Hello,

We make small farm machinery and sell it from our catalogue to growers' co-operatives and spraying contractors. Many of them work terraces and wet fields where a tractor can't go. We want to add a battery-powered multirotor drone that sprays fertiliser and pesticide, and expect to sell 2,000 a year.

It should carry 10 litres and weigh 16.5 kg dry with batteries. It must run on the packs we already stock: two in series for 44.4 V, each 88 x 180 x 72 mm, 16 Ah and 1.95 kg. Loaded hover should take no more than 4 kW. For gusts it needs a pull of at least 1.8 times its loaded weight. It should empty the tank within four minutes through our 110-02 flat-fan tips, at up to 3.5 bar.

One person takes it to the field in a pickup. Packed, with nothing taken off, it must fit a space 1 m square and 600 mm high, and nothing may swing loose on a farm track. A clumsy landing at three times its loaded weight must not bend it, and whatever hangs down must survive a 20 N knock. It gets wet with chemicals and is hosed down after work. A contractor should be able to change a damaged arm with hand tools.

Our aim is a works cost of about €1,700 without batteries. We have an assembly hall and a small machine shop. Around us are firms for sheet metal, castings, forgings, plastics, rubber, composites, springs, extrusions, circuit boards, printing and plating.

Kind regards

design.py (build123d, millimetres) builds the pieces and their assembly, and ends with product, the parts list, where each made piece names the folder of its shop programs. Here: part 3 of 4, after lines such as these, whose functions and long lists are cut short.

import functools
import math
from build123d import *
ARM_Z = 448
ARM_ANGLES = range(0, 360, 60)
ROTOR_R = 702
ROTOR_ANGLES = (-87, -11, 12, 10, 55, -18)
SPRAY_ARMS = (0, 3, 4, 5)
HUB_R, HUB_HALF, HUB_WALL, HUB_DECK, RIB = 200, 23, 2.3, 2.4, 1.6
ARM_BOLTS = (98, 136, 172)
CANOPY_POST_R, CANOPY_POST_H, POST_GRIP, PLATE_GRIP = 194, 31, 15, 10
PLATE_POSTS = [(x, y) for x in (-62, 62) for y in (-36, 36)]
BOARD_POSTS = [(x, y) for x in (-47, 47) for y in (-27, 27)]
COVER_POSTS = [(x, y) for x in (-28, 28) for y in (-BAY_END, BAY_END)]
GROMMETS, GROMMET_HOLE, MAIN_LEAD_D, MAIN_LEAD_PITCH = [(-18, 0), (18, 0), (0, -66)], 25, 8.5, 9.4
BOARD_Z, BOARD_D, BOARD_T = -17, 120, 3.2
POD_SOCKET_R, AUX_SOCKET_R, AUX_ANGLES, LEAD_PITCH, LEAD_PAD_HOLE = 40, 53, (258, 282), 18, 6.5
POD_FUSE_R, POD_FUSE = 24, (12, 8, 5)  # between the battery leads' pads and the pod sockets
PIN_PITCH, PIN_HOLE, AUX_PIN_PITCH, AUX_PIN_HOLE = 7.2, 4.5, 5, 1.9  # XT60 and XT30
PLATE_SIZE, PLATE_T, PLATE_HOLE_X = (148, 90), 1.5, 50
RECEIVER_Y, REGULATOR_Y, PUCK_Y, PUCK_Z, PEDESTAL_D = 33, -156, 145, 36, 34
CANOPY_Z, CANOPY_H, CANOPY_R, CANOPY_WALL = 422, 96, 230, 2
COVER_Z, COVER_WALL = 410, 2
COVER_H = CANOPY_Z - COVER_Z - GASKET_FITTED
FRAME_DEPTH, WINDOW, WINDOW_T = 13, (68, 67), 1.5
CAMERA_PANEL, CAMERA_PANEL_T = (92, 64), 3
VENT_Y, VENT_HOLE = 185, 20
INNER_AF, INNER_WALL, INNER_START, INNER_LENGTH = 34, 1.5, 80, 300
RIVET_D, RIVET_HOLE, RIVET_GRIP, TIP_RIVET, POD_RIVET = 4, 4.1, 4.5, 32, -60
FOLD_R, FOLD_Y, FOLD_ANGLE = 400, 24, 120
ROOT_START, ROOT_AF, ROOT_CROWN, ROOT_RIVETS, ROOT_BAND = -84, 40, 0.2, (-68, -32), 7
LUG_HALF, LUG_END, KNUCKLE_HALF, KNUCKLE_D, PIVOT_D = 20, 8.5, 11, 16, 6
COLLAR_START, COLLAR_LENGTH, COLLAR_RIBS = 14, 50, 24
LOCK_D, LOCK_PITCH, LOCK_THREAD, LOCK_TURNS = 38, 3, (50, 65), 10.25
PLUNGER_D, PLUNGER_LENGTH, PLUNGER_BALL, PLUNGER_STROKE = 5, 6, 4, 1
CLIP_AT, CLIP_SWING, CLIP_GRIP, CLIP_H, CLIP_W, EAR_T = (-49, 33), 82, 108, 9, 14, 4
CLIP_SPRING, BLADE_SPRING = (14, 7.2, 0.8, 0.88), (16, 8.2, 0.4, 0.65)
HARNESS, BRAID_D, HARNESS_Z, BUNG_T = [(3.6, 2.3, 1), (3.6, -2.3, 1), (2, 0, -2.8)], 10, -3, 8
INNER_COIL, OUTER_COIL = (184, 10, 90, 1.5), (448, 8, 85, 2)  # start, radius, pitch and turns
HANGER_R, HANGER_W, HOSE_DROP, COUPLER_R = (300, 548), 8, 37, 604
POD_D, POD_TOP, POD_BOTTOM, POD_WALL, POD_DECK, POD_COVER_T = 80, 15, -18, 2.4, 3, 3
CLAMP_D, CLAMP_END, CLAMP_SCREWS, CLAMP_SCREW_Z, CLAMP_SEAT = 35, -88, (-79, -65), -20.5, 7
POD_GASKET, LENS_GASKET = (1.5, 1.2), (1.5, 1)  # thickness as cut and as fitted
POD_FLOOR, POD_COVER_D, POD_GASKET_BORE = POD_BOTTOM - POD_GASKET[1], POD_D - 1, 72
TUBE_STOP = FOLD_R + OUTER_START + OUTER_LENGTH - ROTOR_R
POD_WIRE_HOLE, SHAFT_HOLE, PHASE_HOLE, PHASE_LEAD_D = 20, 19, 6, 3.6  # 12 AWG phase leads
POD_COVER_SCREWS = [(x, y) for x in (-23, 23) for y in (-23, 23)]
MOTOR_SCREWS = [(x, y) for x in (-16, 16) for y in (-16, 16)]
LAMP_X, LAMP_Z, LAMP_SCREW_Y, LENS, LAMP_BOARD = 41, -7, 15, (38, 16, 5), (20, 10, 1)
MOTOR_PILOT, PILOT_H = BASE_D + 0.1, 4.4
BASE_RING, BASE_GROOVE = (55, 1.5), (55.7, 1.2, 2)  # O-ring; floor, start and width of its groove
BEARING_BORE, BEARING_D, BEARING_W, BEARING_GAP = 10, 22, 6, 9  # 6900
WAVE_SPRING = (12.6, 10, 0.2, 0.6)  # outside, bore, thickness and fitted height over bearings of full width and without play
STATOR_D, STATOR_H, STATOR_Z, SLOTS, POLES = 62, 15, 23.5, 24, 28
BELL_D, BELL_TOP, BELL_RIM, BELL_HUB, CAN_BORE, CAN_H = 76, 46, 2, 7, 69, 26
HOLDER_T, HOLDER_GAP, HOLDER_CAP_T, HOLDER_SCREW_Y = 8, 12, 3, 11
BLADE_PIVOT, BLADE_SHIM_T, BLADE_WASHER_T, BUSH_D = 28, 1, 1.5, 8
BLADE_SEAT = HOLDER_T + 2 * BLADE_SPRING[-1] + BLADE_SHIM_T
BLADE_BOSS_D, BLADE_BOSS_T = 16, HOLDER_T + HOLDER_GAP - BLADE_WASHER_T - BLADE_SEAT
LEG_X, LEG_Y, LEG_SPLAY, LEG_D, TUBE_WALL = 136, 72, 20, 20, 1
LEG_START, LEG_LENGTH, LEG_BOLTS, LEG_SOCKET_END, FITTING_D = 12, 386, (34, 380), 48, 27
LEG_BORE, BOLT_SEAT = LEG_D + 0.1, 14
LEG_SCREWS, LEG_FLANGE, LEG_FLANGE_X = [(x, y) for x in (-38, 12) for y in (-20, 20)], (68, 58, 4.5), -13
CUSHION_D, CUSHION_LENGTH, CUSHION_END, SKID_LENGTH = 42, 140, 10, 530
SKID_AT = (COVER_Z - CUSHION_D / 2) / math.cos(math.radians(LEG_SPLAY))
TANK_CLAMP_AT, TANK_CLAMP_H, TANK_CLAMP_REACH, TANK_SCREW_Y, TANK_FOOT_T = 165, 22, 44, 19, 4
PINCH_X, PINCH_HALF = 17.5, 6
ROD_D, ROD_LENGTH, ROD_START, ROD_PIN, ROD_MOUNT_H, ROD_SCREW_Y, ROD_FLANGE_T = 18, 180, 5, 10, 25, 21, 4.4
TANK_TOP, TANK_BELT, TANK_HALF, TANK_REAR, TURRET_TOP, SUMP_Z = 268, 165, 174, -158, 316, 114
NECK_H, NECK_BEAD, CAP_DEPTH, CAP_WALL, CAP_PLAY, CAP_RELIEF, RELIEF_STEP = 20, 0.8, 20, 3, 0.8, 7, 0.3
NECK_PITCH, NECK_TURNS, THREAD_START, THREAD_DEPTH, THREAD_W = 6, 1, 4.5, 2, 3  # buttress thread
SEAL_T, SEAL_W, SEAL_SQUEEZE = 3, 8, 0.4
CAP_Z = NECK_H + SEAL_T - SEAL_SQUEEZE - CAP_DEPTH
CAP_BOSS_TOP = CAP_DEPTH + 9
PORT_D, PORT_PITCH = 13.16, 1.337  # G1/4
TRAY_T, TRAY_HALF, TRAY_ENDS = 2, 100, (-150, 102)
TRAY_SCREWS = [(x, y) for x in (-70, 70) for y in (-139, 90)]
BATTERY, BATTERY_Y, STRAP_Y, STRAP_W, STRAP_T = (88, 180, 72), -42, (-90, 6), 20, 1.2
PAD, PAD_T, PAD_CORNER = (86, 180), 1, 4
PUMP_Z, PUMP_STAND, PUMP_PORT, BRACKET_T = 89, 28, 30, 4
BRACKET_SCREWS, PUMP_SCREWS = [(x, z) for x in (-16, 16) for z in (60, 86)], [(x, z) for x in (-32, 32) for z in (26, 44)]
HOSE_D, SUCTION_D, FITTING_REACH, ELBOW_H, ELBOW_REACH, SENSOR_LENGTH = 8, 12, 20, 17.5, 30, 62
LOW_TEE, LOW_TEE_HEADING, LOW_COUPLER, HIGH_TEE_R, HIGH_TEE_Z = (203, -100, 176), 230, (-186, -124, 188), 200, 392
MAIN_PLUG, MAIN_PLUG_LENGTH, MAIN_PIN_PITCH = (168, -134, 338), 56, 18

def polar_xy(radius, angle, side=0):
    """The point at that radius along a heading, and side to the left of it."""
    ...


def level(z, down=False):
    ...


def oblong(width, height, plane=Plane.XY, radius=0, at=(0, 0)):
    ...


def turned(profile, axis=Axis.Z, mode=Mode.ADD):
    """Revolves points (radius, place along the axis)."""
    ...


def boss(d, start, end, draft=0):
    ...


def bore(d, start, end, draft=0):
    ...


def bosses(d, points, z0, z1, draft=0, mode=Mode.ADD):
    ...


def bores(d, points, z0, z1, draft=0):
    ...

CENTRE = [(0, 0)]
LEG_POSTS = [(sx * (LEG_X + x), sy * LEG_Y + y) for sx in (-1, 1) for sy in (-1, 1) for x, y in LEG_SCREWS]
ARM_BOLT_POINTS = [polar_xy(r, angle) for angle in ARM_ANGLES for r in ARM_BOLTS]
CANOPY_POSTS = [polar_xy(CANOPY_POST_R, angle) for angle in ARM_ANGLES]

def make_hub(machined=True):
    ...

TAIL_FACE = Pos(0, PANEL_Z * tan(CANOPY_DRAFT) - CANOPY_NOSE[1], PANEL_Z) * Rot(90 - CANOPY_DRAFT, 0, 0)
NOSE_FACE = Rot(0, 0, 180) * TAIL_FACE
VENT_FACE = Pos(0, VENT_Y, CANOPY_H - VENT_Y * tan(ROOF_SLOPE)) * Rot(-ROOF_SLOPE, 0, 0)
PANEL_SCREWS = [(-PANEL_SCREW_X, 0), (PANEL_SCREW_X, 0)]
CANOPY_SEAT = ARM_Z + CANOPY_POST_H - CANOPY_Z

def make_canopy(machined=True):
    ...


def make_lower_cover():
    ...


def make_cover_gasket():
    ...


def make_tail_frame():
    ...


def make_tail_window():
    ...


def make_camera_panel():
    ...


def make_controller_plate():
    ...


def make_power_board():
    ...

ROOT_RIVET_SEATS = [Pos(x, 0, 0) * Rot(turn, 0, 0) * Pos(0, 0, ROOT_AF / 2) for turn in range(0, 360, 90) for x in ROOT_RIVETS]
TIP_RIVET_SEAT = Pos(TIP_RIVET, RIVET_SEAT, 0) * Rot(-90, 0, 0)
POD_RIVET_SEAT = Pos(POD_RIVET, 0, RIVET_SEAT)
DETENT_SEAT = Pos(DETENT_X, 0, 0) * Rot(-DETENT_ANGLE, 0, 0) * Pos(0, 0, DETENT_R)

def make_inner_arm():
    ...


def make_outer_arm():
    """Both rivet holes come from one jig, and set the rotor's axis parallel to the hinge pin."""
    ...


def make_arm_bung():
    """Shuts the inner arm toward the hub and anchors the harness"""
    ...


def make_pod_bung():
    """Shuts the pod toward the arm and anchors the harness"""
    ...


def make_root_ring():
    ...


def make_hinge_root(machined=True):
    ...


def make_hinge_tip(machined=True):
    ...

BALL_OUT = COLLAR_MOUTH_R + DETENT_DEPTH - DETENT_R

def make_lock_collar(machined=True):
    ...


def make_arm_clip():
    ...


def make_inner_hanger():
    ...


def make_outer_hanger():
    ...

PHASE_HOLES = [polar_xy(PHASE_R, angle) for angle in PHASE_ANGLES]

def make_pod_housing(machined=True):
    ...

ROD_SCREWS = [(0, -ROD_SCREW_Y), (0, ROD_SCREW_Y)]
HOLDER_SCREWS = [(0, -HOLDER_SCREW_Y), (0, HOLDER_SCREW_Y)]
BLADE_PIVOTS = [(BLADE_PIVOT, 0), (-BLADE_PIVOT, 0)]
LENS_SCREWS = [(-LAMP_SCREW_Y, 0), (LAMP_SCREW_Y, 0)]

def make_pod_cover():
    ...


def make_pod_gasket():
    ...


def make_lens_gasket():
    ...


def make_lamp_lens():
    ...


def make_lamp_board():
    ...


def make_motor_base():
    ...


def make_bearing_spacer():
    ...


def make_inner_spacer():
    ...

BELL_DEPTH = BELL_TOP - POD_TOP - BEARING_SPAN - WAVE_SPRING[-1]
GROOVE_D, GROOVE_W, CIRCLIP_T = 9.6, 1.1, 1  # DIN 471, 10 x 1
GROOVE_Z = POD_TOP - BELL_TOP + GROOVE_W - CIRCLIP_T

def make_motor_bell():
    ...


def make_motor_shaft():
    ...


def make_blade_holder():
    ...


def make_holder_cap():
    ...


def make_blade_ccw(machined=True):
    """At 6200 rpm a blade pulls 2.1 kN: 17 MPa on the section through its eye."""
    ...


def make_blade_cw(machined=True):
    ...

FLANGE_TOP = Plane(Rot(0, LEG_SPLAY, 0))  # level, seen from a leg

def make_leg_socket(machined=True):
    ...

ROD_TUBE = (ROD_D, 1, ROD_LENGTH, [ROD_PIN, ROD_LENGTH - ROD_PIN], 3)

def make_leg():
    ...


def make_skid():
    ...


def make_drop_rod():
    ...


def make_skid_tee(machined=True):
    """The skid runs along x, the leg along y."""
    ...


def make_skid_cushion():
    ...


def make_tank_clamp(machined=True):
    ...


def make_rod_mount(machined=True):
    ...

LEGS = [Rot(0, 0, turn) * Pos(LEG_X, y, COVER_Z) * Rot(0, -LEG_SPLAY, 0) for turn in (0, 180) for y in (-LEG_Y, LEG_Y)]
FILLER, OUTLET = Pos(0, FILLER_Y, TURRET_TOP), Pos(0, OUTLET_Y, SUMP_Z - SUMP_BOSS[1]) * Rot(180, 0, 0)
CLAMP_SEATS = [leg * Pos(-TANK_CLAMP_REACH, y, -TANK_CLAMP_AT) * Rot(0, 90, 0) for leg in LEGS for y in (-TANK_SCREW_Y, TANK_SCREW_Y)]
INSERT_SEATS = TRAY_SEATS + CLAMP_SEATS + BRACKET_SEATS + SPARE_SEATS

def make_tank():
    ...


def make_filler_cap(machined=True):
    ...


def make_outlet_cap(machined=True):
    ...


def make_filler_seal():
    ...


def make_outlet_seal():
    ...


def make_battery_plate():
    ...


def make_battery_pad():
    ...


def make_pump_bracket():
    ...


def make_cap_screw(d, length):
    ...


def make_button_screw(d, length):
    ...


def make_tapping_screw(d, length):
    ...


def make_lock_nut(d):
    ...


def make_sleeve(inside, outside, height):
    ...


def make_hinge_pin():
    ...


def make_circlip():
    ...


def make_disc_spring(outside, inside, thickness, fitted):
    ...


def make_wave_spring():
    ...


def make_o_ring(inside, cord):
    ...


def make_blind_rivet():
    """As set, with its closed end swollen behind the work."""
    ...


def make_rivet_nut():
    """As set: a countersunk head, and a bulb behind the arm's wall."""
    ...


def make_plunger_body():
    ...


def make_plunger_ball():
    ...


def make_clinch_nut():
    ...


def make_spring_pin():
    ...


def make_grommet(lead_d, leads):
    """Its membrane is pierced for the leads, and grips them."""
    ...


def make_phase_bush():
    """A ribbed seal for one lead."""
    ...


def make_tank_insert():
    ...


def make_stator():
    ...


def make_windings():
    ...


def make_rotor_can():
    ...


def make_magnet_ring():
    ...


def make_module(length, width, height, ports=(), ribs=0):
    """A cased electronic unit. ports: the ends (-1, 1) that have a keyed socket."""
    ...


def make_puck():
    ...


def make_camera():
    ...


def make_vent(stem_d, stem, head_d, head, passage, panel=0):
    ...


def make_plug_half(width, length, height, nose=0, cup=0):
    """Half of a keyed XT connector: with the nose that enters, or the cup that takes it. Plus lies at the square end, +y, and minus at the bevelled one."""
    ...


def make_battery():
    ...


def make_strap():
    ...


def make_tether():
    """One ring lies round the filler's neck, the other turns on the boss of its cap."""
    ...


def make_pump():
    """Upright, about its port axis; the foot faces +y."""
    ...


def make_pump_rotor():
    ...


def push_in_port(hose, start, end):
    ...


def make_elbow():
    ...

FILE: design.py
def make_fitting(ways):
    """A push-in tee or coupler for the 8 mm hose."""
    with BuildPart() as fitting:
        boss(HOSE_D + 8, (0, 0, -9), (0, 0, 9))
        for way in ways:
            push_in_port(HOSE_D, (0, 0, 0), Vector(way) * FITTING_REACH)
        bore(6.4, (0, 0, -FITTING_REACH), (0, 0, FITTING_REACH))
        for way in ways:
            bore(6, (0, 0, 0), Vector(way) * FITTING_REACH)
            bore(HOSE_D + 0.2, Vector(way) * 6, Vector(way) * FITTING_REACH)
    return fitting.part


def make_flow_sensor():
    with BuildPart() as sensor:
        bosses(PORT_D, CENTRE, -7, 0)
        bosses(16, CENTRE, 0, 22)
        boss(26, (0, -11, 32), (0, 11, 32))  # turbine case
        push_in_port(HOSE_D, (0, 0, 40), (0, 0, SENSOR_LENGTH))
        bores(6, CENTRE, -7, SENSOR_LENGTH)
        bores(HOSE_D + 0.2, CENTRE, SENSOR_LENGTH - 14, SENSOR_LENGTH)
    return sensor.part


NOZZLE_INLET, NOZZLE_CAP_Z = (-21, 0, 26), -22


def make_nozzle_body():
    """About the end of the drop rod; anti-drip valve and hose inlet face the hub."""
    with BuildPart() as body:
        bosses(24, CENTRE, NOZZLE_CAP_Z, 18)
        bosses(18, CENTRE, NOZZLE_CAP_Z - 12, NOZZLE_CAP_Z)
        turned([(0, 0), (11, 0), (11, 26), (14, 26), (14, 37), (7, 39), (6, 45), (0, 45)], Axis((0, 0, -6), (-1, 0, 0)))
        push_in_port(HOSE_D, (NOZZLE_INLET[0], 0, 0), NOZZLE_INLET)
        bores(ROD_D + 0.1, CENTRE, 0, 18)
        bore(3, (0, -15, ROD_PIN), (0, 15, ROD_PIN))
        bore(HOSE_D + 0.2, NOZZLE_INLET, (NOZZLE_INLET[0], 0, 12))
        bore(5, NOZZLE_INLET, (NOZZLE_INLET[0], 0, -8))
        bore(6, (-26, 0, -8), (0, 0, -8))
        bores(9, CENTRE, NOZZLE_CAP_Z - 12, -4)
    return body.part


def make_nozzle_cap():
    with BuildPart() as cap:
        turned([(9, 0), (14, 0), (15, -2), (15, -17), (9, -21), (7.5, -29), (4, -32), (0.6, -32), (0.6, -28), (3, -26), (3, -12), (9, -12)])
        bosses(7, [polar_xy(15.5, angle) for angle in range(0, 360, 90)], -2, -16)  # wings
        extrude(oblong(20, 1.2, level(-32)), 2.5, mode=Mode.SUBTRACT)  # flat-fan slit
    return cap.part


# ---- Places of the copies

HUB = Pos(0, 0, ARM_Z)
CANOPY = Pos(0, 0, CANOPY_Z)
FLIP, OUTWARD = Rot(180, 0, 0), Plane.YZ.location  # OUTWARD lays a piece's z along an arm and its y upward
ARMS = [HUB * Rot(0, 0, angle) for angle in ARM_ANGLES]
FOLDS = [arm * Pos(FOLD_R, 0, 0) for arm in ARMS]
PODS = [arm * Pos(ROTOR_R, 0, 0) for arm in ARMS]
DETENTS = [fold * DETENT_SEAT for fold in FOLDS]
LAMPS = [pod * Pos(LAMP_X, 0, LAMP_Z) * OUTWARD for pod in PODS]
BELLS = [Pos(pod.position) * Pos(0, 0, BELL_TOP) * Rot(0, 0, angle) for pod, angle in zip(PODS, ROTOR_ANGLES)]
BLADES = [[bell * Rot(0, 0, turn) * Pos(BLADE_PIVOT, 0, BLADE_SEAT + BLADE_BOSS_T / 2) for turn in (0, 180)] for bell in BELLS]
BEARINGS = [pod * Pos(0, 0, POD_TOP + z) for pod in PODS for z in (0, BEARING_W + BEARING_GAP)]
ROD_MOUNTS = [PODS[k] * Pos(0, 0, POD_FLOOR - POD_COVER_T) for k in SPRAY_ARMS]
NOZZLES = [mount * Pos(0, 0, -ROD_START - ROD_LENGTH) for mount in ROD_MOUNTS]
TEES = [leg * Pos(0, 0, -SKID_AT) * OUTWARD for leg in LEGS]
SKIDS = [leg * Pos(0, LEG_Y, -SKID_AT) for leg in LEGS[::2]]
LEG_CROSS_BOLTS = [leg * Pos(0, 0, -at) * OUTWARD for leg in LEGS for at in (*LEG_BOLTS, SKID_AT)]
TANK_CLAMPS = [leg * Pos(0, 0, -TANK_CLAMP_AT) for leg in LEGS]
PINCHES = [clamp * Pos(PINCH_X, 0, 0) * Rot(90 if k % 2 == 0 else -90, 0, 0) for k, clamp in enumerate(TANK_CLAMPS)]
BRACKET = Pos(0, TANK_REAR, PUMP_Z) * Rot(90, 0, 0)
PUMP = Pos(0, TANK_REAR - BRACKET_T - PUMP_STAND, PUMP_Z)
ELBOWS = [OUTLET * Pos(0, 0, CAP_Z + CAP_BOSS_TOP) * Rot(0, 0, 120), PUMP * Pos(-PUMP_PORT, 0, 0) * Rot(0, -90, 0) * Rot(0, 0, 90)]
FLOW_SENSOR = PUMP * Pos(PUMP_PORT, 0, 0) * Rot(0, 90, 0)
HOSE_TEES = [Pos(LOW_TEE) * Rot(0, 0, LOW_TEE_HEADING), *(Rot(0, 0, angle) * Pos(HIGH_TEE_R, 0, HIGH_TEE_Z) * Rot(-90, 0, 0) * Rot(0, 0, 90) for angle in (-30, 210))]
COUPLERS = [*(ARMS[k] * Pos(COUPLER_R, 0, -HOSE_DROP) * OUTWARD for k in SPRAY_ARMS), Pos(LOW_COUPLER)]
BOARD_TOP = HUB * Pos(0, 0, BOARD_Z + BOARD_T)
PLATE_TOP = HUB * Pos(0, 0, HUB_HALF + PLATE_T)
POD_SOCKETS = [BOARD_TOP * Rot(0, 0, angle) * Pos(POD_SOCKET_R, 0, 0) for angle in ARM_ANGLES]
AUX_SOCKETS = [BOARD_TOP * Rot(0, 0, angle) * Pos(AUX_SOCKET_R, 0, 0) for angle in AUX_ANGLES]
POD_FUSES = [BOARD_TOP * Rot(0, 0, angle) * Pos(POD_FUSE_R, 0, 0) for angle in ARM_ANGLES]
MAIN_PLUGS = [Pos(side * MAIN_PLUG[0], *MAIN_PLUG[1:]) for side in (-1, 1)]
MAIN_KEYS = [plug * Rot(0, 0, turn) for plug, turn in zip(MAIN_PLUGS, (0, 180))]  # both have plus at the square end, so either pack fits either side
BATTERIES = [Pos(side * BATTERY[0] / 2, BATTERY_Y, TANK_TOP + TRAY_T + PAD_T) for side in (-1, 1)]
BALANCE_PLUGS = [Pos(side * 11, BATTERY_Y - BATTERY[1] / 2 - 14, TANK_TOP + 12) * Rot(0, 0, 90) for side in (-1, 1)]
XT60, XT30, QS10 = (8.2, 15.6, 15), (5.4, 10.4, 10), (18, 36, MAIN_PLUG_LENGTH / 2)
ESC, ESC_X, FLIGHT_CONTROLLER, RECEIVER, REGULATOR = (46, 32, 16), 5, (54, 40, 15), (44, 24, 12), (50, 32, 14)


# ---- Cables and hoses

X, Y, UP, DOWN, BACK = (1, 0, 0), (0, 1, 0), (0, 0, 1), (0, 0, -1), (-1, 0, 0)
ORIGIN = Pos(0, 0, 0)


def point(place, at=(0, 0, 0)):
    return [round(v, 3) for v in (place * Pos(at)).position]


def way(place, direction):
    return [round(v, 5) for v in ((place * Pos(direction)).position - place.position).normalized()]


def via(place, at, direction, body="frame"):
    return [body, point(place, at), way(place, direction)]


def cable(d, finish, *through):
    return {"d": d, "finish": finish, "through": list(through)}


RED, BLACK, SIGNAL, HOSE = "red rubber", "black rubber", "grey rubber", "#e6e4de plastic"
POLES_OF_PAIR = ((1, RED), (-1, BLACK))


def arm_cables(k):
    """Power and throttle to one pod, and the pod's own leads."""
    arm, pod, body = ARMS[k], PODS[k], f"arm {k + 1}"
    top = POD_FLOOR + ESC[2]

    def harness(y, z):
        """From bung to bung. A lazy coil on each side of the hinge holds 55 mm of slack, and a fold draws 34."""
        def coil(start, radius, pitch, turns, carrier):
            return [via(arm, Vector(start + pitch * turn / 360, *polar_xy(radius, turn - 90)) + (0, y, z), (pitch / math.tau, *polar_xy(0, turn - 90, radius)), carrier)
                    for turn in range(90, round(360 * turns), 90)]

        return [via(arm, (INNER_START + BUNG_T / 2, y, z + HARNESS_Z), X), via(arm, (ARM_BOLTS[-1], y, z + HARNESS_Z), X), *coil(*INNER_COIL, "frame"),
                via(arm, (FOLD_R + ROOT_RIVETS[0], y, z + 3), X), via(arm, (FOLD_R - 12, y + 7, z), X), via(arm, (FOLD_R + 10, y + 7, z), X, body), via(arm, (FOLD_R + TIP_RIVET, y + 3, z - 3), (1, -0.1, -0.2), body),
                *coil(*OUTER_COIL, body), via(pod, (POD_RIVET, y, z), X, body), via(pod, (TUBE_STOP - 2, y, z), X, body)]

    def to_controller(y, z):
        return [via(arm, (INNER_START, y, z + HARNESS_Z), X), *harness(y, z), via(pod, (TUBE_STOP + 4, y, z), X, body), via(pod, (ESC_X - ESC[0] / 2, y, top + z - 3.5), X, body)]

    end = 1 if polar_xy(1, ARM_ANGLES[k])[0] > 0 else -1
    row = polar_xy(6, ARM_ANGLES[k])[1]
    runs = [cable(d, colour, via(POD_SOCKETS[k], (0, side * PIN_PITCH / 2, XT60[2] + 7), UP), via(arm, (POD_SOCKET_R + 11, 3 * side, 19), X), *to_controller(y, z)) for (side, colour), (d, y, z) in zip(POLES_OF_PAIR, HARNESS)]
    runs.append(cable(HARNESS[-1][0], SIGNAL, via(PLATE_TOP, (end * (FLIGHT_CONTROLLER[0] / 2 - 1), row, 7.5), (end, 0, 0)), via(PLATE_TOP, (end * PLATE_HOLE_X, row, -1), DOWN),
                      via(arm, (60, -14 * end * row / 5, 1), (1, end * row / 4, -0.7)), *to_controller(*HARNESS[-1][1:])))
    runs.append(cable(BRAID_D, BLACK, *harness(0, 0)))
    runs += [cable(PHASE_LEAD_D, BLACK, via(pod, (-14, y, top), (1, 0, 0.5), body), via(pod, (x - 11, y, top + 4), X, body), via(pod, (x, y, POD_TOP - POD_DECK), UP, body), via(pod, (x, y, STATOR_Z - 2), UP, body))
             for x, y in PHASE_HOLES]
    runs += [cable(1, colour, via(pod, (-8, 1.2 * side - 14, top), (1, 0, 0.8), body), via(pod, (10, 1.2 * side - 9, 6), (1, 0.3, 0), body), via(pod, (26, 1.2 * side - 4.2, 4), (1, 0, -0.3), body),
                   via(pod, (32, 1.2 * side, -2), DOWN, body), via(pod, (LAMP_X - 4.5, 1.2 * side, LAMP_Z), X, body), via(pod, (LAMP_X, 1.2 * side, LAMP_Z), X, body)) for side, colour in POLES_OF_PAIR]
    return runs


def hub_cables():
    runs, port = [], FLIGHT_CONTROLLER[0] / 2 - 1
    grommet = Pos(*GROMMETS[2], COVER_Z)
    for side, plug, battery, balance, (x, _) in zip((-1, 1), MAIN_PLUGS, BATTERIES, BALANCE_PLUGS, GROMMETS):
        for pole, colour in POLES_OF_PAIR:
            pin, lane, pad = (side * pole * pitch / 2 for pitch in (MAIN_PIN_PITCH, MAIN_LEAD_PITCH, LEAD_PITCH))  # the fields of the two pairs oppose at the compass
            runs.append(cable(MAIN_LEAD_D, colour, via(battery, (side * BATTERY[0] / 2, 16 - BATTERY[1] / 2 + lane, 34), (side, 0, -0.5)), via(plug, (-side * 26, 3 + pin, -QS10[2] - 26), (side, -0.2, 0)),
                              via(plug, (0, pin, -QS10[2]), UP)))
            runs.append(cable(MAIN_LEAD_D, colour, via(plug, (0, pin, QS10[2]), UP), via(plug, (-side * 28, 2 + lane, QS10[2] + 26), (-side, 0.1, 0)), via(ORIGIN, (side * (72 + lane), -LEG_Y, COVER_Z - 22), (-0.2 * side, 1, 0)),
                              via(ORIGIN, (x + side * (26 + lane / 2), lane - 8, COVER_Z - 26), (-side, 0.6, 0)), via(ORIGIN, (x, lane, COVER_Z), UP), via(HUB, (x, pad, BOARD_Z), UP)))
        runs.append(cable(3, SIGNAL, via(battery, (-side * 36, -BATTERY[1] / 2, 62), (0, -1, 0)), via(balance, (0, 0, 22), DOWN)))

    def to_pump(x):
        return [via(grommet, (x, 0, 16), DOWN), via(grommet, (x, 0, -4), DOWN), via(ORIGIN, (70, -76 + x, 370), (1, -0.2, -0.4)), via(ORIGIN, (152, -112 + x, 285), (0.5, -0.3, -1)),
                via(ORIGIN, (166 + x, -138 + x, 180), (0, -0.2, -1)), via(ORIGIN, (110, -176 + x, 140), (-1, -0.3, 0))]

    for pole, colour in POLES_OF_PAIR:
        runs.append(cable(2, colour, via(AUX_SOCKETS[0], (0, 2.5 * pole, XT30[2] + 6), UP), via(HUB, (1.2 * pole - 14, -64, 22), (0, -1, 1)), via(HUB, (1.2 * pole - 10, -92, 31), (0, -1, 0)),
                          via(HUB, (1.2 * pole - 8, REGULATOR_Y + REGULATOR[1] / 2, 9), (0, -1, 0))))
        runs.append(cable(2, BLACK, via(AUX_SOCKETS[1], (0, 2.5 * pole, XT30[2] + 6), UP), via(HUB, (5.5 + 2 * pole, -59, 11), (-0.7, -1, 0)), via(HUB, (1.2 * pole, GROMMETS[2][1], 2), DOWN), *to_pump(1.2 * pole),
                          via(PUMP, (26, 1.2 * pole, 58), BACK)))
    for x, end in ((3.6, via(PUMP, (26, 4, 58), BACK)), (-3.6, via(FLOW_SENSOR, (-13, 0, 32), X))):
        runs.append(cable(2, BLACK, via(PLATE_TOP, (2 * x, -FLIGHT_CONTROLLER[1] / 2, 7), (0, -1, 0)), via(PLATE_TOP, (2 * x, -54, 6), (0, -1, -0.3)), via(HUB, (1.5 * x, GROMMETS[2][1] - 2, 10), DOWN), *to_pump(x), end))
    over_ribs, regulator_top = HUB_HALF + 9, HUB_DECK / 2 + REGULATOR[2]
    return runs + [
        cable(2.5, SIGNAL, via(PLATE_TOP, (port, 12, 7.5), X), via(PLATE_TOP, (port + 11, 22.5, 7), Y), via(PLATE_TOP, (RECEIVER[0] / 2 - 1, RECEIVER_Y, 6), BACK)),
        cable(2.5, BLACK, via(PLATE_TOP, (-port, 12, 7.5), BACK), via(PLATE_TOP, (-port - 18, 34, 12), Y), via(HUB, (0, PUCK_Y - 31, PUCK_Z + 5), Y)),
        cable(2.5, SIGNAL, via(PLATE_TOP, (port, -12, 7.5), X), via(PLATE_TOP, (port + 14, -30, 9), (0, -1, 0)), via(HUB, (11, -132, over_ribs), (-0.2, -1, 0)), via(HUB, (8, REGULATOR_Y, regulator_top), DOWN)),
        cable(2.5, BLACK, via(PLATE_TOP, (-port, -12, 7.5), BACK), via(PLATE_TOP, (-port - 14, -30, 9), (0, -1, 0)), via(HUB, (0, -198, over_ribs), (0, -1, 0)), via(HUB, (0, -211, 21), DOWN), via(CANOPY * TAIL_FACE, (0, 0, 0), UP)),
        cable(2.5, BLACK, via(PLATE_TOP, (1 - RECEIVER[0] / 2, RECEIVER_Y, 6), BACK), via(PLATE_TOP, (-33, 52, 7), Y), via(HUB, (-33, PUCK_Y, over_ribs), Y), via(HUB, (0, 198, over_ribs + 3), Y),
              via(HUB, (0, 214, 23), DOWN), via(CANOPY * NOSE_FACE, (0, 1.2, CAMERA_PANEL_T + 3), UP)),
        *(cable(2, colour, via(HUB, (17 + 1.2 * pole, REGULATOR_Y, regulator_top), UP), via(HUB, (24 + 1.2 * pole, -136, over_ribs), (0.5, 1, 0)), via(HUB, (70 + 1.2 * pole, 0, over_ribs), Y),
                via(HUB, (36 + 1.2 * pole, PUCK_Y, over_ribs), (-0.4, 1, 0)), via(HUB, (1.5 * pole, 198, over_ribs), Y), via(HUB, (1.5 * pole, 211, 21), DOWN),
                via(CANOPY * NOSE_FACE, (-1.5 * pole, -1.6, CAMERA_PANEL_T + 3), UP)) for pole, colour in POLES_OF_PAIR),
    ]


def hoses():
    low, right, left = HOSE_TEES
    reach, spout = FITTING_REACH - 4, (ELBOW_REACH - 4, 0, ELBOW_H)
    runs = [
        cable(SUCTION_D, HOSE, via(ELBOWS[0], spout, X), via(ORIGIN, (-78, -40, 72), (0, -1, 0)), via(ELBOWS[1], spout, BACK)),
        cable(HOSE_D, HOSE, via(FLOW_SENSOR, (0, 0, SENSOR_LENGTH - 4), UP), via(ORIGIN, (175, -140, 74), (1, 1, 0.2)), via(low, (0, 0, -50), UP), via(low, (0, 0, -reach), UP)),
        cable(HOSE_D, BLACK, via(low, (reach, 0, 0), X), via(ORIGIN, (150, -144, 146), (-1, -0.1, -0.5)), via(ORIGIN, (0, -146, 120), BACK), via(ORIGIN, (-150, -134, 138), (-1, 0.2, 0.3)), via(COUPLERS[4], (0, 0, -reach), UP)),
        cable(HOSE_D, HOSE, via(low, (0, 0, reach), UP), via(right, (reach, 0, 0), BACK)),
        cable(HOSE_D, HOSE, via(COUPLERS[4], (0, 0, reach), UP), via(left, (reach, 0, 0), BACK)),
    ]
    for k, tee, end, coupler, nozzle in zip(SPRAY_ARMS, (right, left, left, right), (1, -1, 1, -1), COUPLERS, NOZZLES):
        arm, body = ARMS[k], f"arm {k + 1}"
        runs.append(cable(HOSE_D, HOSE, via(tee, (0, 0, end * reach), (0, 0, end)), via(arm, (HANGER_R[0] - HANGER_W, 0, -HOSE_DROP), X), via(arm, (HANGER_R[0] + HANGER_W, 0, -HOSE_DROP), X),
                          via(arm, (FOLD_R - 20, 14, -HOSE_DROP - 8), (1, 0.2, 0)), via(arm, (HANGER_R[1] - HANGER_W, 0, -HOSE_DROP), X, body), via(coupler, (0, 0, -reach), UP, body)))
        runs.append(cable(HOSE_D, HOSE, via(coupler, (0, 0, reach), UP, body), via(nozzle, (NOZZLE_INLET[0], 0, 110), DOWN, body), via(nozzle, Vector(NOZZLE_INLET) - (0, 0, 4), DOWN, body)))
    return runs

# ---- Bodies, joints and order of assembly

def nth(name, k=0, each=1):
    """Names of the k-th set of copies, where a set has each."""
    return [f"{name}-{k * each + i + 1}" for i in range(each)]


def put(copies, direction=UP, travel=60, place=ORIGIN):
    return {"put": copies, "from": way(place, direction), "travel": travel}


def group(name, steps, direction, travel, place=ORIGIN, **words):
    return [{"group": name, "steps": steps}, {**put([f"@{name}"], direction, travel, place), **words}]


def blades_of(k):
    return nth("Blade CCW" if k % 2 else "Blade CW", k // 2, 2)


ARM_PIECES = {"Hinge tip": 1, "Detent body": 1, "Outer arm": 1, "Tube rivet": 2, "Pod housing": 1, "Pod bung": 1, "Clamp screw": 2, "Pod gasket": 1, "Pod cover": 1, "Clinch nut": 2, "Pod cover screw": 4,
              "Speed controller": 1, "Lamp board": 1, "Lens gasket": 1, "Lamp lens": 1, "Lens screw": 2, "Motor base": 1, "Motor O-ring": 1, "Phase bush": 3, "Motor screw": 4, "Stator": 1, "Windings": 1,
              "Bearing outer ring": 2, "Bearing spacer": 1}
SPRAY_PIECES = {"Outer hanger": 1, "Rod mount": 1, "Rod mount screw": 2, "Drop rod": 1, "Rod pin": 2, "Nozzle body": 1, "Nozzle cap": 1, "Hose coupler": 1}
ROTOR_PIECES = {"Motor bell": 1, "Motor shaft": 1, "Rotor can": 1, "Magnet ring": 1, "Bearing inner ring": 2, "Circlip": 1, "Blade holder": 1, "Holder cap": 1, "Holder spacer": 2, "Holder screw": 2,
                "Wave spring": 1, "Inner spacer": 1, "Blade screw": 2, "Blade bush": 2, "Blade spring": 4, "Blade shim": 2, "Blade washer": 2}


def arm_bodies(k):
    n = k + 1
    spray = [copy for name, each in SPRAY_PIECES.items() for copy in nth(name, SPRAY_ARMS.index(k), each)] if k in SPRAY_ARMS else []
    return {f"arm {n}": [copy for name, each in ARM_PIECES.items() for copy in nth(name, k, each)] + spray,
            f"collar {n}": nth("Lock collar", k), f"detent {n}": nth("Detent ball", k), f"clip {n}": nth("Arm clip", k),
            f"rotor {n}": [copy for name, each in ROTOR_PIECES.items() for copy in nth(name, k, each)],
            **{f"blade {n}{letter}": [blade] for letter, blade in zip("ab", blades_of(k))}}


UNLOCKED = 360 * LOCK_TURNS
BLADE_SWING, BLADE_AHEAD, BLADE_BACK = 90, 123, 120


def arm_joints(k):
    n, fold = k + 1, FOLDS[k]
    return [
        {"name": f"fold {n}", "type": "hinge", "on": "frame", "moves": f"arm {n}", "at": point(fold, (0, FOLD_Y, 0)), "axis": UP, "range": [0, FOLD_ANGLE],
         "after": {f"lock {n}": UNLOCKED, **stowed_blades(k), **stowed_blades((k + 1) % 6)}},
        # After five turns the collar leaves its thread and slides clear of the tongue
        {"name": f"lock {n}", "type": "screw", "on": f"arm {n}", "moves": f"collar {n}", "at": point(fold), "axis": way(fold, X), "pitch": LOCK_PITCH, "range": [0, UNLOCKED], "comes_out": True,
         "holds_by": [f"Detent ball-{n}", f"Lock collar-{n}"]},
        {"name": f"detent {n}", "type": "slide", "on": f"arm {n}", "moves": f"detent {n}", "at": point(DETENTS[k]), "axis": way(DETENTS[k], UP), "range": [-BALL_OUT, PLUNGER_STROKE - BALL_OUT]},
        {"name": f"clip {n}", "type": "hinge", "on": "frame", "moves": f"clip {n}", "at": point(fold, CLIP_AT), "axis": DOWN, "range": [0, CLIP_SWING], "holds_by": [f"Disc spring-{n}", f"Arm clip-{n}"]},
        {"name": f"rotor {n}", "type": "hinge", "on": f"arm {n}", "moves": f"rotor {n}", "at": point(BELLS[k]), "axis": UP if k % 2 else DOWN},
        *({"name": f"blade {n}{letter}", "type": "hinge", "on": f"rotor {n}", "moves": f"blade {n}{letter}", "at": point(place), "axis": UP, "range": [-BLADE_BACK, BLADE_AHEAD] if k % 2 else [-BLADE_AHEAD, BLADE_BACK], "holds_by": [shim, blade]}
          for letter, place, blade, shim in zip("ab", BLADES[k], blades_of(k), nth("Blade shim", k, 2))),
    ]


def stowed_blades(k):
    """Joint values that set the holder across the arm and lay both blades back along it."""
    turn = (ARM_ANGLES[k] + 90 - ROTOR_ANGLES[k]) * (1 if k % 2 else -1) % 360
    return {f"rotor {k + 1}": turn, f"blade {k + 1}a": BLADE_SWING, f"blade {k + 1}b": -BLADE_SWING}


def pod_steps(k):
    pod, (low_outer, high_outer), (low_inner, high_inner) = PODS[k], nth("Bearing outer ring", k, 2), nth("Bearing inner ring", k, 2)
    bell = [{"put": nth("Motor bell", k)}, put(nth("Motor shaft", k)), put(nth("Rotor can", k) + nth("Magnet ring", k), DOWN), put(nth("Wave spring", k), DOWN)]
    motor = [{"put": nth("Motor base", k)}, put(nth("Motor O-ring", k), DOWN, 20), put(nth("Phase bush", k, 3)), put([high_outer, high_inner], DOWN), put(nth("Bearing spacer", k) + nth("Inner spacer", k), DOWN),
             put([low_outer, low_inner], DOWN), put(nth("Stator", k) + nth("Windings", k)), *group(f"bell {k + 1}", bell, UP, 60), put(nth("Circlip", k), DOWN, 20)]
    cover = [{"put": nth("Pod cover", k)}, put(nth("Clinch nut", k, 2)), put(nth("Speed controller", k))]
    return [{"put": nth("Pod housing", k)}, put(nth("Pod bung", k), BACK, 70, pod), *group(f"motor {k + 1}", motor, UP, 40), put(nth("Motor screw", k, 4), DOWN),
            *(put(copies, X, 20, pod) for copies in (nth("Lamp board", k), nth("Lens gasket", k), nth("Lamp lens", k), nth("Lens screw", k, 2))),
            put(nth("Pod gasket", k), DOWN, 20), *group(f"controller {k + 1}", cover, DOWN, 50), put(nth("Pod cover screw", k, 4), DOWN, 30)]


def arm_steps(k):
    """An arm is built and wired on the bench: nothing crosses its bore, and the pod's plug passes through. Three screws from above hold it in the hub."""
    arm, sprays, (tip_rivet, pod_rivet) = ARMS[k], k in SPRAY_ARMS, nth("Tube rivet", k, 2)
    inner_hanger, outer_hanger = ([put(nth(name, SPRAY_ARMS.index(k)), X, 130, arm)] if sprays else [] for name in ("Inner hanger", "Outer hanger"))
    outer = [{"put": nth("Hinge tip", k)}, put(nth("Outer arm", k), X, 90, arm), put([tip_rivet], Y, 30, arm), put(nth("Detent body", k) + nth("Detent ball", k), UP, 20, DETENTS[k])]
    whole = [{"put": nth("Inner arm", k)}, put(nth("Arm nut", k, 3), UP, 20), put(nth("Root ring", k), X, 200, arm), *inner_hanger,
             put(nth("Hinge root", k), X, 90, arm), *(put(nth("Root rivet", 4 * k + side, 2), UP, 40, FOLDS[k] * seat) for side, seat in enumerate(ROOT_RIVET_SEATS[::2])),
             put(nth("Arm clip", k)), put(nth("Disc spring", k)), put(nth("Clip screw", k)), put(nth("Clip nut", k), DOWN, 40),
             *group(f"outer arm {k + 1}", outer, X, 60, arm), put(nth("Hinge pin", k), UP, 80), put(nth("Hinge pin nut", k), DOWN, 30),
             put(nth("Lock collar", k), X, 270, arm), *outer_hanger, *group(f"pod {k + 1}", pod_steps(k), X, 70, arm), put([pod_rivet]), put(nth("Clamp screw", k, 2), Y, 50, arm),
             put(nth("Arm bung", k), BACK, 20, arm)]
    return [*group(f"whole arm {k + 1}", whole, X, 140, arm), put(nth("Arm bolt", k, 3), UP, 40)]


def gear_steps():
    steps = []
    for k, leg in enumerate(LEGS):
        bolts, nuts = nth("Leg bolt", k, 3), nth("Leg nut", k, 3)
        steps += [put(nth("Leg socket", k), DOWN), put(nth("Leg socket screw", k, 4), DOWN), put(nth("Leg", k), DOWN, 60, leg), put(bolts[:1], X, 50, leg), put(nuts[:1], BACK, 30, leg),
                  put(nth("Tank clamp", k), DOWN, 270, leg), put(nth("Pinch screw", k), UP, 30, PINCHES[k]), put(nth("Pinch nut", k), DOWN, 20, PINCHES[k])]
    for k, skid in enumerate(SKIDS):
        bolts, nuts, tees, cushions = nth("Leg bolt", k, 6), nth("Leg nut", k, 6), nth("Skid tee", k, 2), nth("Skid cushion", k, 2)
        parts = [{"put": nth("Skid", k)}, *(put([copy], (0, side, 0), 240, skid) for pair in (tees, cushions) for side, copy in zip((-1, 1), pair)), put(bolts[2::3], X, 50, skid), put(nuts[2::3], BACK, 30, skid)]
        steps += [*group(f"skid {k + 1}", parts, DOWN, 60, skid), put(bolts[1::3], X, 50, skid), put(nuts[1::3], BACK, 30, skid)]
    return steps


def tank_steps():
    filler = [{"put": nth("Filler cap")}, put(nth("Filler seal"), DOWN, 30), put(nth("Tank vent"), UP, 30)]
    outlet = [{"put": nth("Outlet cap")}, put(nth("Outlet seal"), UP, 30), put(nth("Hose elbow"), DOWN, 30)]
    pump = [{"put": nth("Pump") + nth("Pump rotor")}, put(nth("Hose elbow", 1), BACK, 30), put(nth("Flow sensor"), X, 30)]
    return [{"put": nth("Tank") + nth("Tank insert", 0, len(INSERT_SEATS))},  # they leave the mould as one
            *group("filler cap", filler, UP, 30, lead=NECK_PITCH, at=point(FILLER)), *group("outlet cap", outlet, DOWN, 30, lead=NECK_PITCH, at=point(OUTLET)), {"put": nth("Cap tether"), "in_place": "opened"},
            put(nth("Battery plate")), put(nth("Battery plate screw", 0, 4)), put(nth("Battery pad", 0, 2)),
            put(nth("Pump bracket"), UP, 30, BRACKET), put(nth("Bracket screw", 0, 4), UP, 30, BRACKET), *group("pump", pump, UP, 80, BRACKET), put(nth("Pump screw", 0, 4), UP, 80, BRACKET)]


def spray_steps(k):
    mount, (upper, lower) = ROD_MOUNTS[k], nth("Rod pin", k, 2)
    rod = [{"put": nth("Drop rod", k)}, put(nth("Rod mount", k), UP, 40), put([upper], Y, 40, mount), put(nth("Nozzle body", k) + nth("Nozzle cap", k), DOWN, 40), put([lower], Y, 40, mount)]
    return [*group(f"drop rod {k + 1}", rod, DOWN, 30), put(nth("Rod mount screw", k, 2), DOWN, 30), put(nth("Hose coupler", k), DOWN, 30)]


def propeller_steps(k):
    springs = nth("Blade spring", k, 4)
    stack = (nth("Blade holder", k), nth("Blade bush", k, 2) + nth("Holder spacer", k, 2), springs[::2], springs[1::2], nth("Blade shim", k, 2), blades_of(k), nth("Blade washer", k, 2),
             nth("Holder cap", k), nth("Holder screw", k, 2) + nth("Blade screw", k, 2))
    return [put(copies, UP, 40) for copies in stack]


def assembly_order():
    canopy = [{"put": nth("Canopy")}, put(nth("Status lamp"), UP, 30, TAIL_FACE), put(nth("Tail frame"), UP, 30, TAIL_FACE), put(nth("Tail frame screw", 0, 2), DOWN, 30, TAIL_FACE),
              put(nth("Tail window"), UP, 30, TAIL_FACE), put(nth("Camera panel"), UP, 30, NOSE_FACE), put(nth("Camera"), UP, 30, NOSE_FACE), put(nth("Camera screw", 0, 2), DOWN, 30, NOSE_FACE),
              put(nth("Canopy vent"), UP, 30, VENT_FACE)]
    cover = [{"put": nth("Lower cover")}, put(nth("Cover gasket")), put(nth("Battery grommet", 0, 2) + nth("Pump grommet"), DOWN)]
    board = [{"put": nth("Power board")}, put(nth("Pod fuse", 0, 6)), put(nth("Pod socket", 0, 6) + nth("Auxiliary socket", 0, 2))]
    return [{"put": nth("Hub")}, put(nth("Canopy insert", 0, 6)), put(nth("Leg insert", 0, len(LEG_POSTS)), DOWN), *(step for k in range(6) for step in arm_steps(k)),
            *group("power board", board, UP, 80), put(nth("Board screw", 0, 4), UP, 80), put(nth("Pod plug", 0, 6) + nth("Auxiliary plug", 0, 2)),
            put(nth("Controller plate")), put(nth("Plate screw", 0, 4)), put(nth("Flight controller") + nth("Receiver") + nth("Regulator") + nth("Satellite puck")),
            *group("lower cover", cover, DOWN, 60), put(nth("Cover screw", 0, 4), DOWN), *gear_steps(),
            *group("tank", tank_steps(), DOWN, 380), *(put(nth("Tank screw", k, 2), X, 25, leg) for k, leg in enumerate(LEGS)),
            *(step for k in range(4) for step in spray_steps(k)), put(nth("Hose tee", 0, 3) + nth("Hose coupler", 4), (0, -1, 0), 150),
            *group("canopy", canopy, UP, 120), put(nth("Canopy screw", 0, 6)), *(step for k in range(6) for step in propeller_steps(k)),
            *({"put": nth("Battery", k), "path": [[0, 0, 5], [0, -220, 0]]} for k in range(2)), {"put": nth("Battery strap", 0, 2), "in_place": "threaded"},
            put(nth("Main socket", 0, 2) + nth("Balance plug", 0, 2), (0, -1, 0), 120), put(nth("Battery plug", 0, 2), DOWN, 20)]


def made(name, material, finish, **words):
    return {name: {"folder": name.lower().replace(" ", "_"), "material": material, "finish": finish, **words}}


def unit(name, material, finish, grams, **words):
    return {"bought": name, "material": material, "finish": finish, "grams": grams, **words}


def thread(male, d, pitch, start, end):
    return {"male": male, "d": d, "pitch": pitch, "from": start, "to": end}


def all_arms(joint, value):
    return {f"{joint} {k + 1}": value for k in range(6)}


if __name__ == "__main__":
    button = functools.cache(make_button_screw)
    cap_screw = functools.cache(make_cap_screw)
    tapping = functools.cache(make_tapping_screw)
    nut, rivet = make_lock_nut(4), make_blind_rivet()

    def at(places, piece):
        return [place * piece for place in places]

    def on(places, points, z, turn=ORIGIN):
        return [place * Pos(x, y, z) * turn for place in places for x, y in points]

    assembly = Compound(children=[
        HUB * make_hub(),  # Hub-1
        *at(on([HUB], CANOPY_POSTS, CANOPY_POST_H), make_sleeve(4, 5, -6)),  # Canopy insert
        *at(on([ORIGIN], LEG_POSTS, COVER_Z, FLIP), make_sleeve(4, 5, -8)),  # Leg insert
        CANOPY * make_canopy(),  # Canopy-1
        *at(on([CANOPY], CANOPY_POSTS, CANOPY_SEAT + CANOPY_WALL), button(4, 8)),  # Canopy screw
        CANOPY * VENT_FACE * make_vent(VENT_HOLE, 6, 34, 4, 14, CANOPY_WALL),  # Canopy vent-1
        CANOPY * TAIL_FACE * make_tail_frame(),  # Tail frame-1
        CANOPY * TAIL_FACE * Pos(0, 0, FRAME_DEPTH - WINDOW_T) * make_tail_window(),  # Tail window-1
        CANOPY * TAIL_FACE * make_module(26, 26, 8),  # Status lamp-1
        *at(on([CANOPY * TAIL_FACE], PANEL_SCREWS, -CANOPY_WALL, FLIP), tapping(2.9, 9.5)),  # Tail frame screw
        CANOPY * NOSE_FACE * make_camera_panel(),  # Camera panel-1
        CANOPY * NOSE_FACE * Pos(0, 0, CAMERA_PANEL_T) * make_camera(),  # Camera-1
        *at(on([CANOPY * NOSE_FACE], PANEL_SCREWS, -CANOPY_WALL, FLIP), button(3, 10)),  # Camera screw
        Pos(0, 0, COVER_Z) * make_lower_cover(),  # Lower cover-1
        Pos(0, 0, COVER_Z + COVER_H) * make_cover_gasket(),  # Cover gasket-1
        *at(on([ORIGIN], COVER_POSTS, COVER_Z, FLIP), tapping(4.2, 16)),  # Cover screw
        *at(on([ORIGIN], GROMMETS[:2], COVER_Z), make_grommet(MAIN_LEAD_D, [(0, side * MAIN_LEAD_PITCH / 2) for side in (-1, 1)])),  # Battery grommet
        Pos(*GROMMETS[2], COVER_Z) * make_grommet(2, [(x, 0) for x in (-3.6, -1.2, 1.2, 3.6)]),  # Pump grommet-1
        HUB * Pos(0, 0, BOARD_Z) * make_power_board(),  # Power board-1
        *at(on([BOARD_TOP], BOARD_POSTS, 0), tapping(2.9, 9.5)),  # Board screw
        *at(POD_SOCKETS, make_plug_half(*XT60, cup=7)),  # Pod socket
        *at(on(POD_SOCKETS, CENTRE, XT60[2]), make_plug_half(*XT60[:2], 7, nose=7)),  # Pod plug
        *at(AUX_SOCKETS, make_plug_half(*XT30, cup=5)),  # Auxiliary socket
        *at(on(AUX_SOCKETS, CENTRE, XT30[2]), make_plug_half(*XT30[:2], 6, nose=5)),  # Auxiliary plug
        *at(POD_FUSES, make_module(*POD_FUSE)),  # Pod fuse
        HUB * Pos(0, 0, HUB_HALF) * make_controller_plate(),  # Controller plate-1
        *at(on([PLATE_TOP], PLATE_POSTS, 0), tapping(2.9, 9.5)),  # Plate screw
        PLATE_TOP * make_module(*FLIGHT_CONTROLLER, ports=(-1, 1), ribs=4),  # Flight controller-1
        PLATE_TOP * Pos(0, RECEIVER_Y, 0) * make_module(*RECEIVER, ports=(-1, 1)),  # Receiver-1
        HUB * Pos(0, REGULATOR_Y, HUB_DECK / 2) * make_module(*REGULATOR, ribs=6),  # Regulator-1
        HUB * Pos(0, PUCK_Y, PUCK_Z) * make_puck(),  # Satellite puck-1
        *at(on(ARMS, [(INNER_START, 0)], 0), make_inner_arm()),  # Inner arm
        *at(on([HUB], ARM_BOLT_POINTS, HUB_HALF), cap_screw(4, 16)),  # Arm bolt
        *at(on([HUB], ARM_BOLT_POINTS, INNER_AF / 2), make_rivet_nut()),  # Arm nut
        *at(on(ARMS, [(INNER_START, 0)], 0, OUTWARD), make_arm_bung()),  # Arm bung
        *at(on(ARMS, [(HUB_R, 0)], 0, OUTWARD), make_root_ring()),  # Root ring
        *at(FOLDS, make_hinge_root()),  # Hinge root
        *at([fold * seat for fold in FOLDS for seat in ROOT_RIVET_SEATS], rivet),  # Root rivet
        *at(on(FOLDS, [(0, FOLD_Y)], -LUG_HALF), make_hinge_pin()),  # Hinge pin
        *at(on(FOLDS, [(0, FOLD_Y)], -LUG_HALF, FLIP), make_lock_nut(5)),  # Hinge pin nut
        *at(FOLDS, make_hinge_tip()),  # Hinge tip
        *at(on(FOLDS, [(COLLAR_START, 0)], 0, OUTWARD), make_lock_collar()),  # Lock collar
        *at(DETENTS, make_plunger_body()),  # Detent body
        *at(on(DETENTS, CENTRE, BALL_OUT - PLUNGER_BALL / 2), make_plunger_ball()),  # Detent ball
        *at(on(FOLDS, [CLIP_AT], 0, Rot(0, 0, FOLD_ANGLE - 90 + CLIP_SWING)), make_arm_clip()),  # Arm clip
        *at(on(FOLDS, [CLIP_AT], CLIP_H), make_disc_spring(*CLIP_SPRING)),  # Disc spring
        *at(on(FOLDS, [CLIP_AT], CLIP_H + CLIP_SPRING[-1]), button(6, 25)),  # Clip screw
        *at(on(FOLDS, [CLIP_AT], -EAR_T, FLIP), make_lock_nut(6)),  # Clip nut
        *at(FOLDS, make_outer_arm()),  # Outer arm
        *at([seat for fold, pod in zip(FOLDS, PODS) for seat in (fold * TIP_RIVET_SEAT, pod * POD_RIVET_SEAT)], rivet),  # Tube rivet
        *at(on([ARMS[k] for k in SPRAY_ARMS], [(HANGER_R[0], 0)], 0, OUTWARD), make_inner_hanger()),  # Inner hanger
        *at(on([ARMS[k] for k in SPRAY_ARMS], [(HANGER_R[1], 0)], 0, OUTWARD), make_outer_hanger()),  # Outer hanger
        *at(PODS, make_pod_housing()),  # Pod housing
        *at(on(PODS, [(TUBE_STOP, 0)], 0, OUTWARD), make_pod_bung()),  # Pod bung
        *at(on(PODS, CENTRE, POD_FLOOR), make_pod_gasket()),  # Pod gasket
        *at(on(PODS, [(x, CLAMP_SEAT) for x in CLAMP_SCREWS], CLAMP_SCREW_Z, Rot(-90, 0, 0)), cap_screw(4, 16)),  # Clamp screw
        *at(on(PODS, CENTRE, POD_FLOOR - POD_COVER_T), make_pod_cover()),  # Pod cover
        *at(on(PODS, POD_COVER_SCREWS, POD_FLOOR - POD_COVER_T, FLIP), button(3, 8)),  # Pod cover screw
        *at(on(PODS, ROD_SCREWS, POD_FLOOR), make_clinch_nut()),  # Clinch nut
        *at(on(PODS, [(ESC_X, 0)], POD_FLOOR), make_module(*ESC)),  # Speed controller
        *at(LAMPS, make_lamp_board()),  # Lamp board
        *at(LAMPS, make_lens_gasket()),  # Lens gasket
        *at(on(LAMPS, CENTRE, LENS_GASKET[1]), make_lamp_lens()),  # Lamp lens
        *at(on(LAMPS, LENS_SCREWS, LENS_GASKET[1] + 2), button(2.5, 8)),  # Lens screw
        *at(on(PODS, CENTRE, POD_TOP), make_motor_base()),  # Motor base
        *at(on(PODS, CENTRE, POD_TOP + BASE_GROOVE[1] + BASE_GROOVE[2] / 2), make_o_ring((BASE_GROOVE[0] + MOTOR_PILOT) / 2 - BASE_RING[1], BASE_RING[1])),  # Motor O-ring
        *at(on(PODS, PHASE_HOLES, POD_TOP), make_phase_bush()),  # Phase bush
        *at(on(PODS, MOTOR_SCREWS, POD_TOP - POD_DECK, FLIP), cap_screw(3, 8)),  # Motor screw
        *at(BEARINGS, make_sleeve(14, BEARING_D, BEARING_W)),  # Bearing outer ring
        *at(BEARINGS, make_sleeve(BEARING_BORE, 13.8, BEARING_W)),  # Bearing inner ring
        *at(on(PODS, CENTRE, POD_TOP + BEARING_W), make_bearing_spacer()),  # Bearing spacer
        *at(on(PODS, CENTRE, POD_TOP + BEARING_W), make_inner_spacer()),  # Inner spacer
        *at(on(PODS, CENTRE, STATOR_Z), make_stator()),  # Stator
        *at(on(PODS, CENTRE, STATOR_Z), make_windings()),  # Windings
        *at(BELLS, make_motor_bell()),  # Motor bell
        *at(BELLS, make_motor_shaft()),  # Motor shaft
        *at(BELLS, make_rotor_can()),  # Rotor can
        *at(on(BELLS, CENTRE, STATOR_Z - BELL_TOP), make_magnet_ring()),  # Magnet ring
        *at(on(BELLS, CENTRE, -BELL_DEPTH - WAVE_SPRING[-1]), make_wave_spring()),  # Wave spring
        *at(on(BELLS, CENTRE, GROOVE_Z - GROOVE_W), make_circlip()),  # Circlip
        *at(BELLS, make_blade_holder()),  # Blade holder
        *at(on(BELLS, HOLDER_SCREWS, HOLDER_T), make_sleeve(4.3, 8, HOLDER_GAP)),  # Holder spacer
        *at(on(BELLS, CENTRE, HOLDER_T + HOLDER_GAP), make_holder_cap()),  # Holder cap
        *at(on(BELLS, HOLDER_SCREWS, HOLDER_T + HOLDER_GAP + HOLDER_CAP_T), button(4, 30)),  # Holder screw
        *at(on(BELLS, BLADE_PIVOTS, HOLDER_T + HOLDER_GAP + HOLDER_CAP_T), button(5, 22)),  # Blade screw
        *at(on(BELLS, BLADE_PIVOTS, HOLDER_T), make_sleeve(5.2, BUSH_D, HOLDER_GAP)),  # Blade bush
        *at([rims * turn for rims in on(BELLS, BLADE_PIVOTS, HOLDER_T + BLADE_SPRING[-1]) for turn in (FLIP, ORIGIN)], make_disc_spring(*BLADE_SPRING)),  # Blade spring
        *at(on(BELLS, BLADE_PIVOTS, BLADE_SEAT - BLADE_SHIM_T), make_sleeve(BUSH_D + 0.1, 14, BLADE_SHIM_T)),  # Blade shim
        *at(on(BELLS, BLADE_PIVOTS, HOLDER_T + HOLDER_GAP - BLADE_WASHER_T), make_sleeve(BUSH_D + 0.4, 18, BLADE_WASHER_T)),  # Blade washer
        *at([blade for pair in BLADES[::2] for blade in pair], make_blade_cw()),  # Blade CW
        *at([blade for pair in BLADES[1::2] for blade in pair], make_blade_ccw()),  # Blade CCW
        *at(ROD_MOUNTS, make_rod_mount()),  # Rod mount
        *at(on(ROD_MOUNTS, ROD_SCREWS, -ROD_FLANGE_T, FLIP), button(4, 12)),  # Rod mount screw
        *at(on(ROD_MOUNTS, CENTRE, -ROD_START, Rot(0, 0, 90)), make_drop_rod()),  # Drop rod
        *at([mount * Pos(0, 0, -ROD_START - z) * Rot(0, 0, 90) for mount in ROD_MOUNTS for z in ROD_TUBE[3]], make_spring_pin()),  # Rod pin
        *at(NOZZLES, make_nozzle_body()),  # Nozzle body
        *at(on([Pos(nozzle.position) for nozzle in NOZZLES], CENTRE, NOZZLE_CAP_Z), make_nozzle_cap()),  # Nozzle cap
        *at(LEGS, make_leg_socket()),  # Leg socket
        *at(on([leg * FLANGE_TOP.location for leg in LEGS], LEG_SCREWS, -LEG_FLANGE[2], FLIP), cap_screw(4, 12)),  # Leg socket screw
        *at(on(LEGS, CENTRE, -LEG_START), make_leg()),  # Leg
        *at(on(LEG_CROSS_BOLTS, CENTRE, BOLT_SEAT), cap_screw(4, 35)),  # Leg bolt
        *at(on(LEG_CROSS_BOLTS, CENTRE, -BOLT_SEAT, FLIP), nut),  # Leg nut
        *at(TEES, make_skid_tee()),  # Skid tee
        *at(on(SKIDS, [(0, -SKID_LENGTH / 2)], 0, Rot(90, 0, 0)), make_skid()),  # Skid
        *at([skid * Rot(0, 0, turn) * Pos(-SKID_LENGTH / 2 - CUSHION_END, 0, 0) for skid in SKIDS for turn in (90, -90)], make_skid_cushion()),  # Skid cushion
        *at(TANK_CLAMPS, make_tank_clamp()),  # Tank clamp
        *at(on(PINCHES, CENTRE, PINCH_HALF), cap_screw(4, 20)),  # Pinch screw
        *at(on(PINCHES, CENTRE, -PINCH_HALF, FLIP * Rot(0, 0, 90)), nut),  # Pinch nut
        make_tank(),  # Tank-1
        *at(INSERT_SEATS, make_tank_insert()),  # Tank insert
        *at(on(CLAMP_SEATS, CENTRE, TANK_FOOT_T), cap_screw(4, 10)),  # Tank screw
        FILLER * Pos(0, 0, NECK_H - SEAL_SQUEEZE) * make_filler_seal(),  # Filler seal-1
        FILLER * Pos(0, 0, CAP_Z) * make_filler_cap(),  # Filler cap-1
        FILLER * Pos(0, 0, CAP_Z + CAP_BOSS_TOP) * make_vent(PORT_D, 7, 25, 5, 6),  # Tank vent-1
        FILLER * make_tether(),  # Cap tether-1
        OUTLET * Pos(0, 0, NECK_H - SEAL_SQUEEZE) * make_outlet_seal(),  # Outlet seal-1
        OUTLET * Pos(0, 0, CAP_Z) * make_outlet_cap(),  # Outlet cap-1
        Pos(0, 0, TANK_TOP) * make_battery_plate(),  # Battery plate-1
        *at(on([ORIGIN], TRAY_SCREWS, TANK_TOP + TRAY_T), button(4, 8)),  # Battery plate screw
        *at(on(BATTERIES, CENTRE, -PAD_T), make_battery_pad()),  # Battery pad
        *at(BATTERIES, make_battery()),  # Battery
        *at([Pos(0, y, TANK_TOP) for y in STRAP_Y], make_strap()),  # Battery strap
        *at(on(MAIN_KEYS, CENTRE, QS10[2], FLIP), make_plug_half(*QS10, cup=14)),  # Main socket
        *at(on(MAIN_KEYS, CENTRE, 0, FLIP), make_plug_half(*QS10, nose=14)),  # Battery plug
        *at(BALANCE_PLUGS, make_plug_half(6, 19, 22)),  # Balance plug
        BRACKET * make_pump_bracket(),  # Pump bracket-1
        *at(on([BRACKET], BRACKET_SCREWS, BRACKET_T), button(4, 10)),  # Bracket screw
        PUMP * make_pump(),  # Pump-1
        PUMP * make_pump_rotor(),  # Pump rotor-1
        *at(on([BRACKET], PUMP_SCREWS, BRACKET_T + 4), cap_screw(4, 8)),  # Pump screw
        FLOW_SENSOR * make_flow_sensor(),  # Flow sensor-1
        *at(ELBOWS, make_elbow()),  # Hose elbow
        *at(HOSE_TEES, make_fitting([UP, DOWN, X])),  # Hose tee
        *at(COUPLERS, make_fitting([UP, DOWN])),  # Hose coupler
    ])

    NYLON, MOULDED, ANODISED = "PA6-GF30", "black plastic", "black anodised"
    STATOR_UNIT = "wound stator of a 6215 brushless outrunner motor, 150 rpm/V, 48 V, 50 A peak"
    ROTOR_UNIT = "rotor can with 28 bonded magnets, of a 6215 brushless outrunner motor"
    PUMP_UNIT = "brushless diaphragm pump with motor and controller, 48 V 60 W, 5 l/min, 3.5 bar, IP67"
    NOZZLE_UNIT = "flat-fan spray nozzle 110-02 with strainer and anti-drip valve"
    STUD = [thread(True, PORT_D, PORT_PITCH, (0, 0, 0), (0, 0, -7))]  # each seals with its own captive ring
    PORT = [thread(False, PORT_D, PORT_PITCH, (0, 0, CAP_BOSS_TOP), (0, 0, CAP_DEPTH))]
    DETENT_UNIT = "press-fit spring ball plunger 5 x 6 with a 5.6 x 1 flange, stainless, 6 to 12 N"
    FASTENERS = {
        "ISO4762 M4x20": ["Pinch screw"], "ISO4762 M4x35": ["Leg bolt"], "ISO7380 M6x25": ["Clip screw"],
        "ISO10511 M4": ["Leg nut", "Pinch nut"], "ISO7040 M5": ["Hinge pin nut"], "ISO7040 M6": ["Clip nut"],
        "TAPPING 2.9x9.5": ["Board screw", "Plate screw", "Tail frame screw"], "TAPPING 4.2x16": ["Cover screw"],
    }
    PATCHED_SCREWS = {
        "ISO4762 M3x8": ["Motor screw"], "ISO4762 M4x8": ["Pump screw"], "ISO4762 M4x10": ["Tank screw"], "ISO4762 M4x12": ["Leg socket screw"], "ISO4762 M4x16": ["Clamp screw", "Arm bolt"],
        "ISO7380 M2.5x8": ["Lens screw"], "ISO7380 M3x8": ["Pod cover screw"], "ISO7380 M3x10": ["Camera screw"], "ISO7380 M4x8": ["Canopy screw", "Battery plate screw"],
        "ISO7380 M4x10": ["Bracket screw"], "ISO7380 M4x12": ["Rod mount screw"], "ISO7380 M4x30": ["Holder screw"], "ISO7380 M5x22": ["Blade screw"],
    }
    STOWED = {joint: value for k in range(6) for joint, value in stowed_blades(k).items()}

    def pairs(first, second, how, count):
        return [[f"{first}-{n}", f"{second}-{n}", how] for n in range(1, count + 1)]

    def each_to(name, count, host, how):
        return [[copy, host, how] for copy in nth(name, 0, count)]

    product = {
        "name": "Six-rotor crop spraying drone, 10 litres",
        "yearly": 2000,
        "pieces": {
            **made("Hub", NYLON, MOULDED),
            **made("Canopy", "ASA", "white plastic"),
            **made("Lower cover", "ASA", MOULDED),
            **made("Cover gasket", "foam", BLACK),  # closed-cell EPDM
            **made("Tail frame", "ASA", MOULDED),
            **made("Tail window", "PC", "#9a949e plastic"),
            **made("Camera panel", "ASA", MOULDED),
            **made("Controller plate", "aluminium 5052-H32", ANODISED),
            **made("Power board", "FR4", "black plastic"),
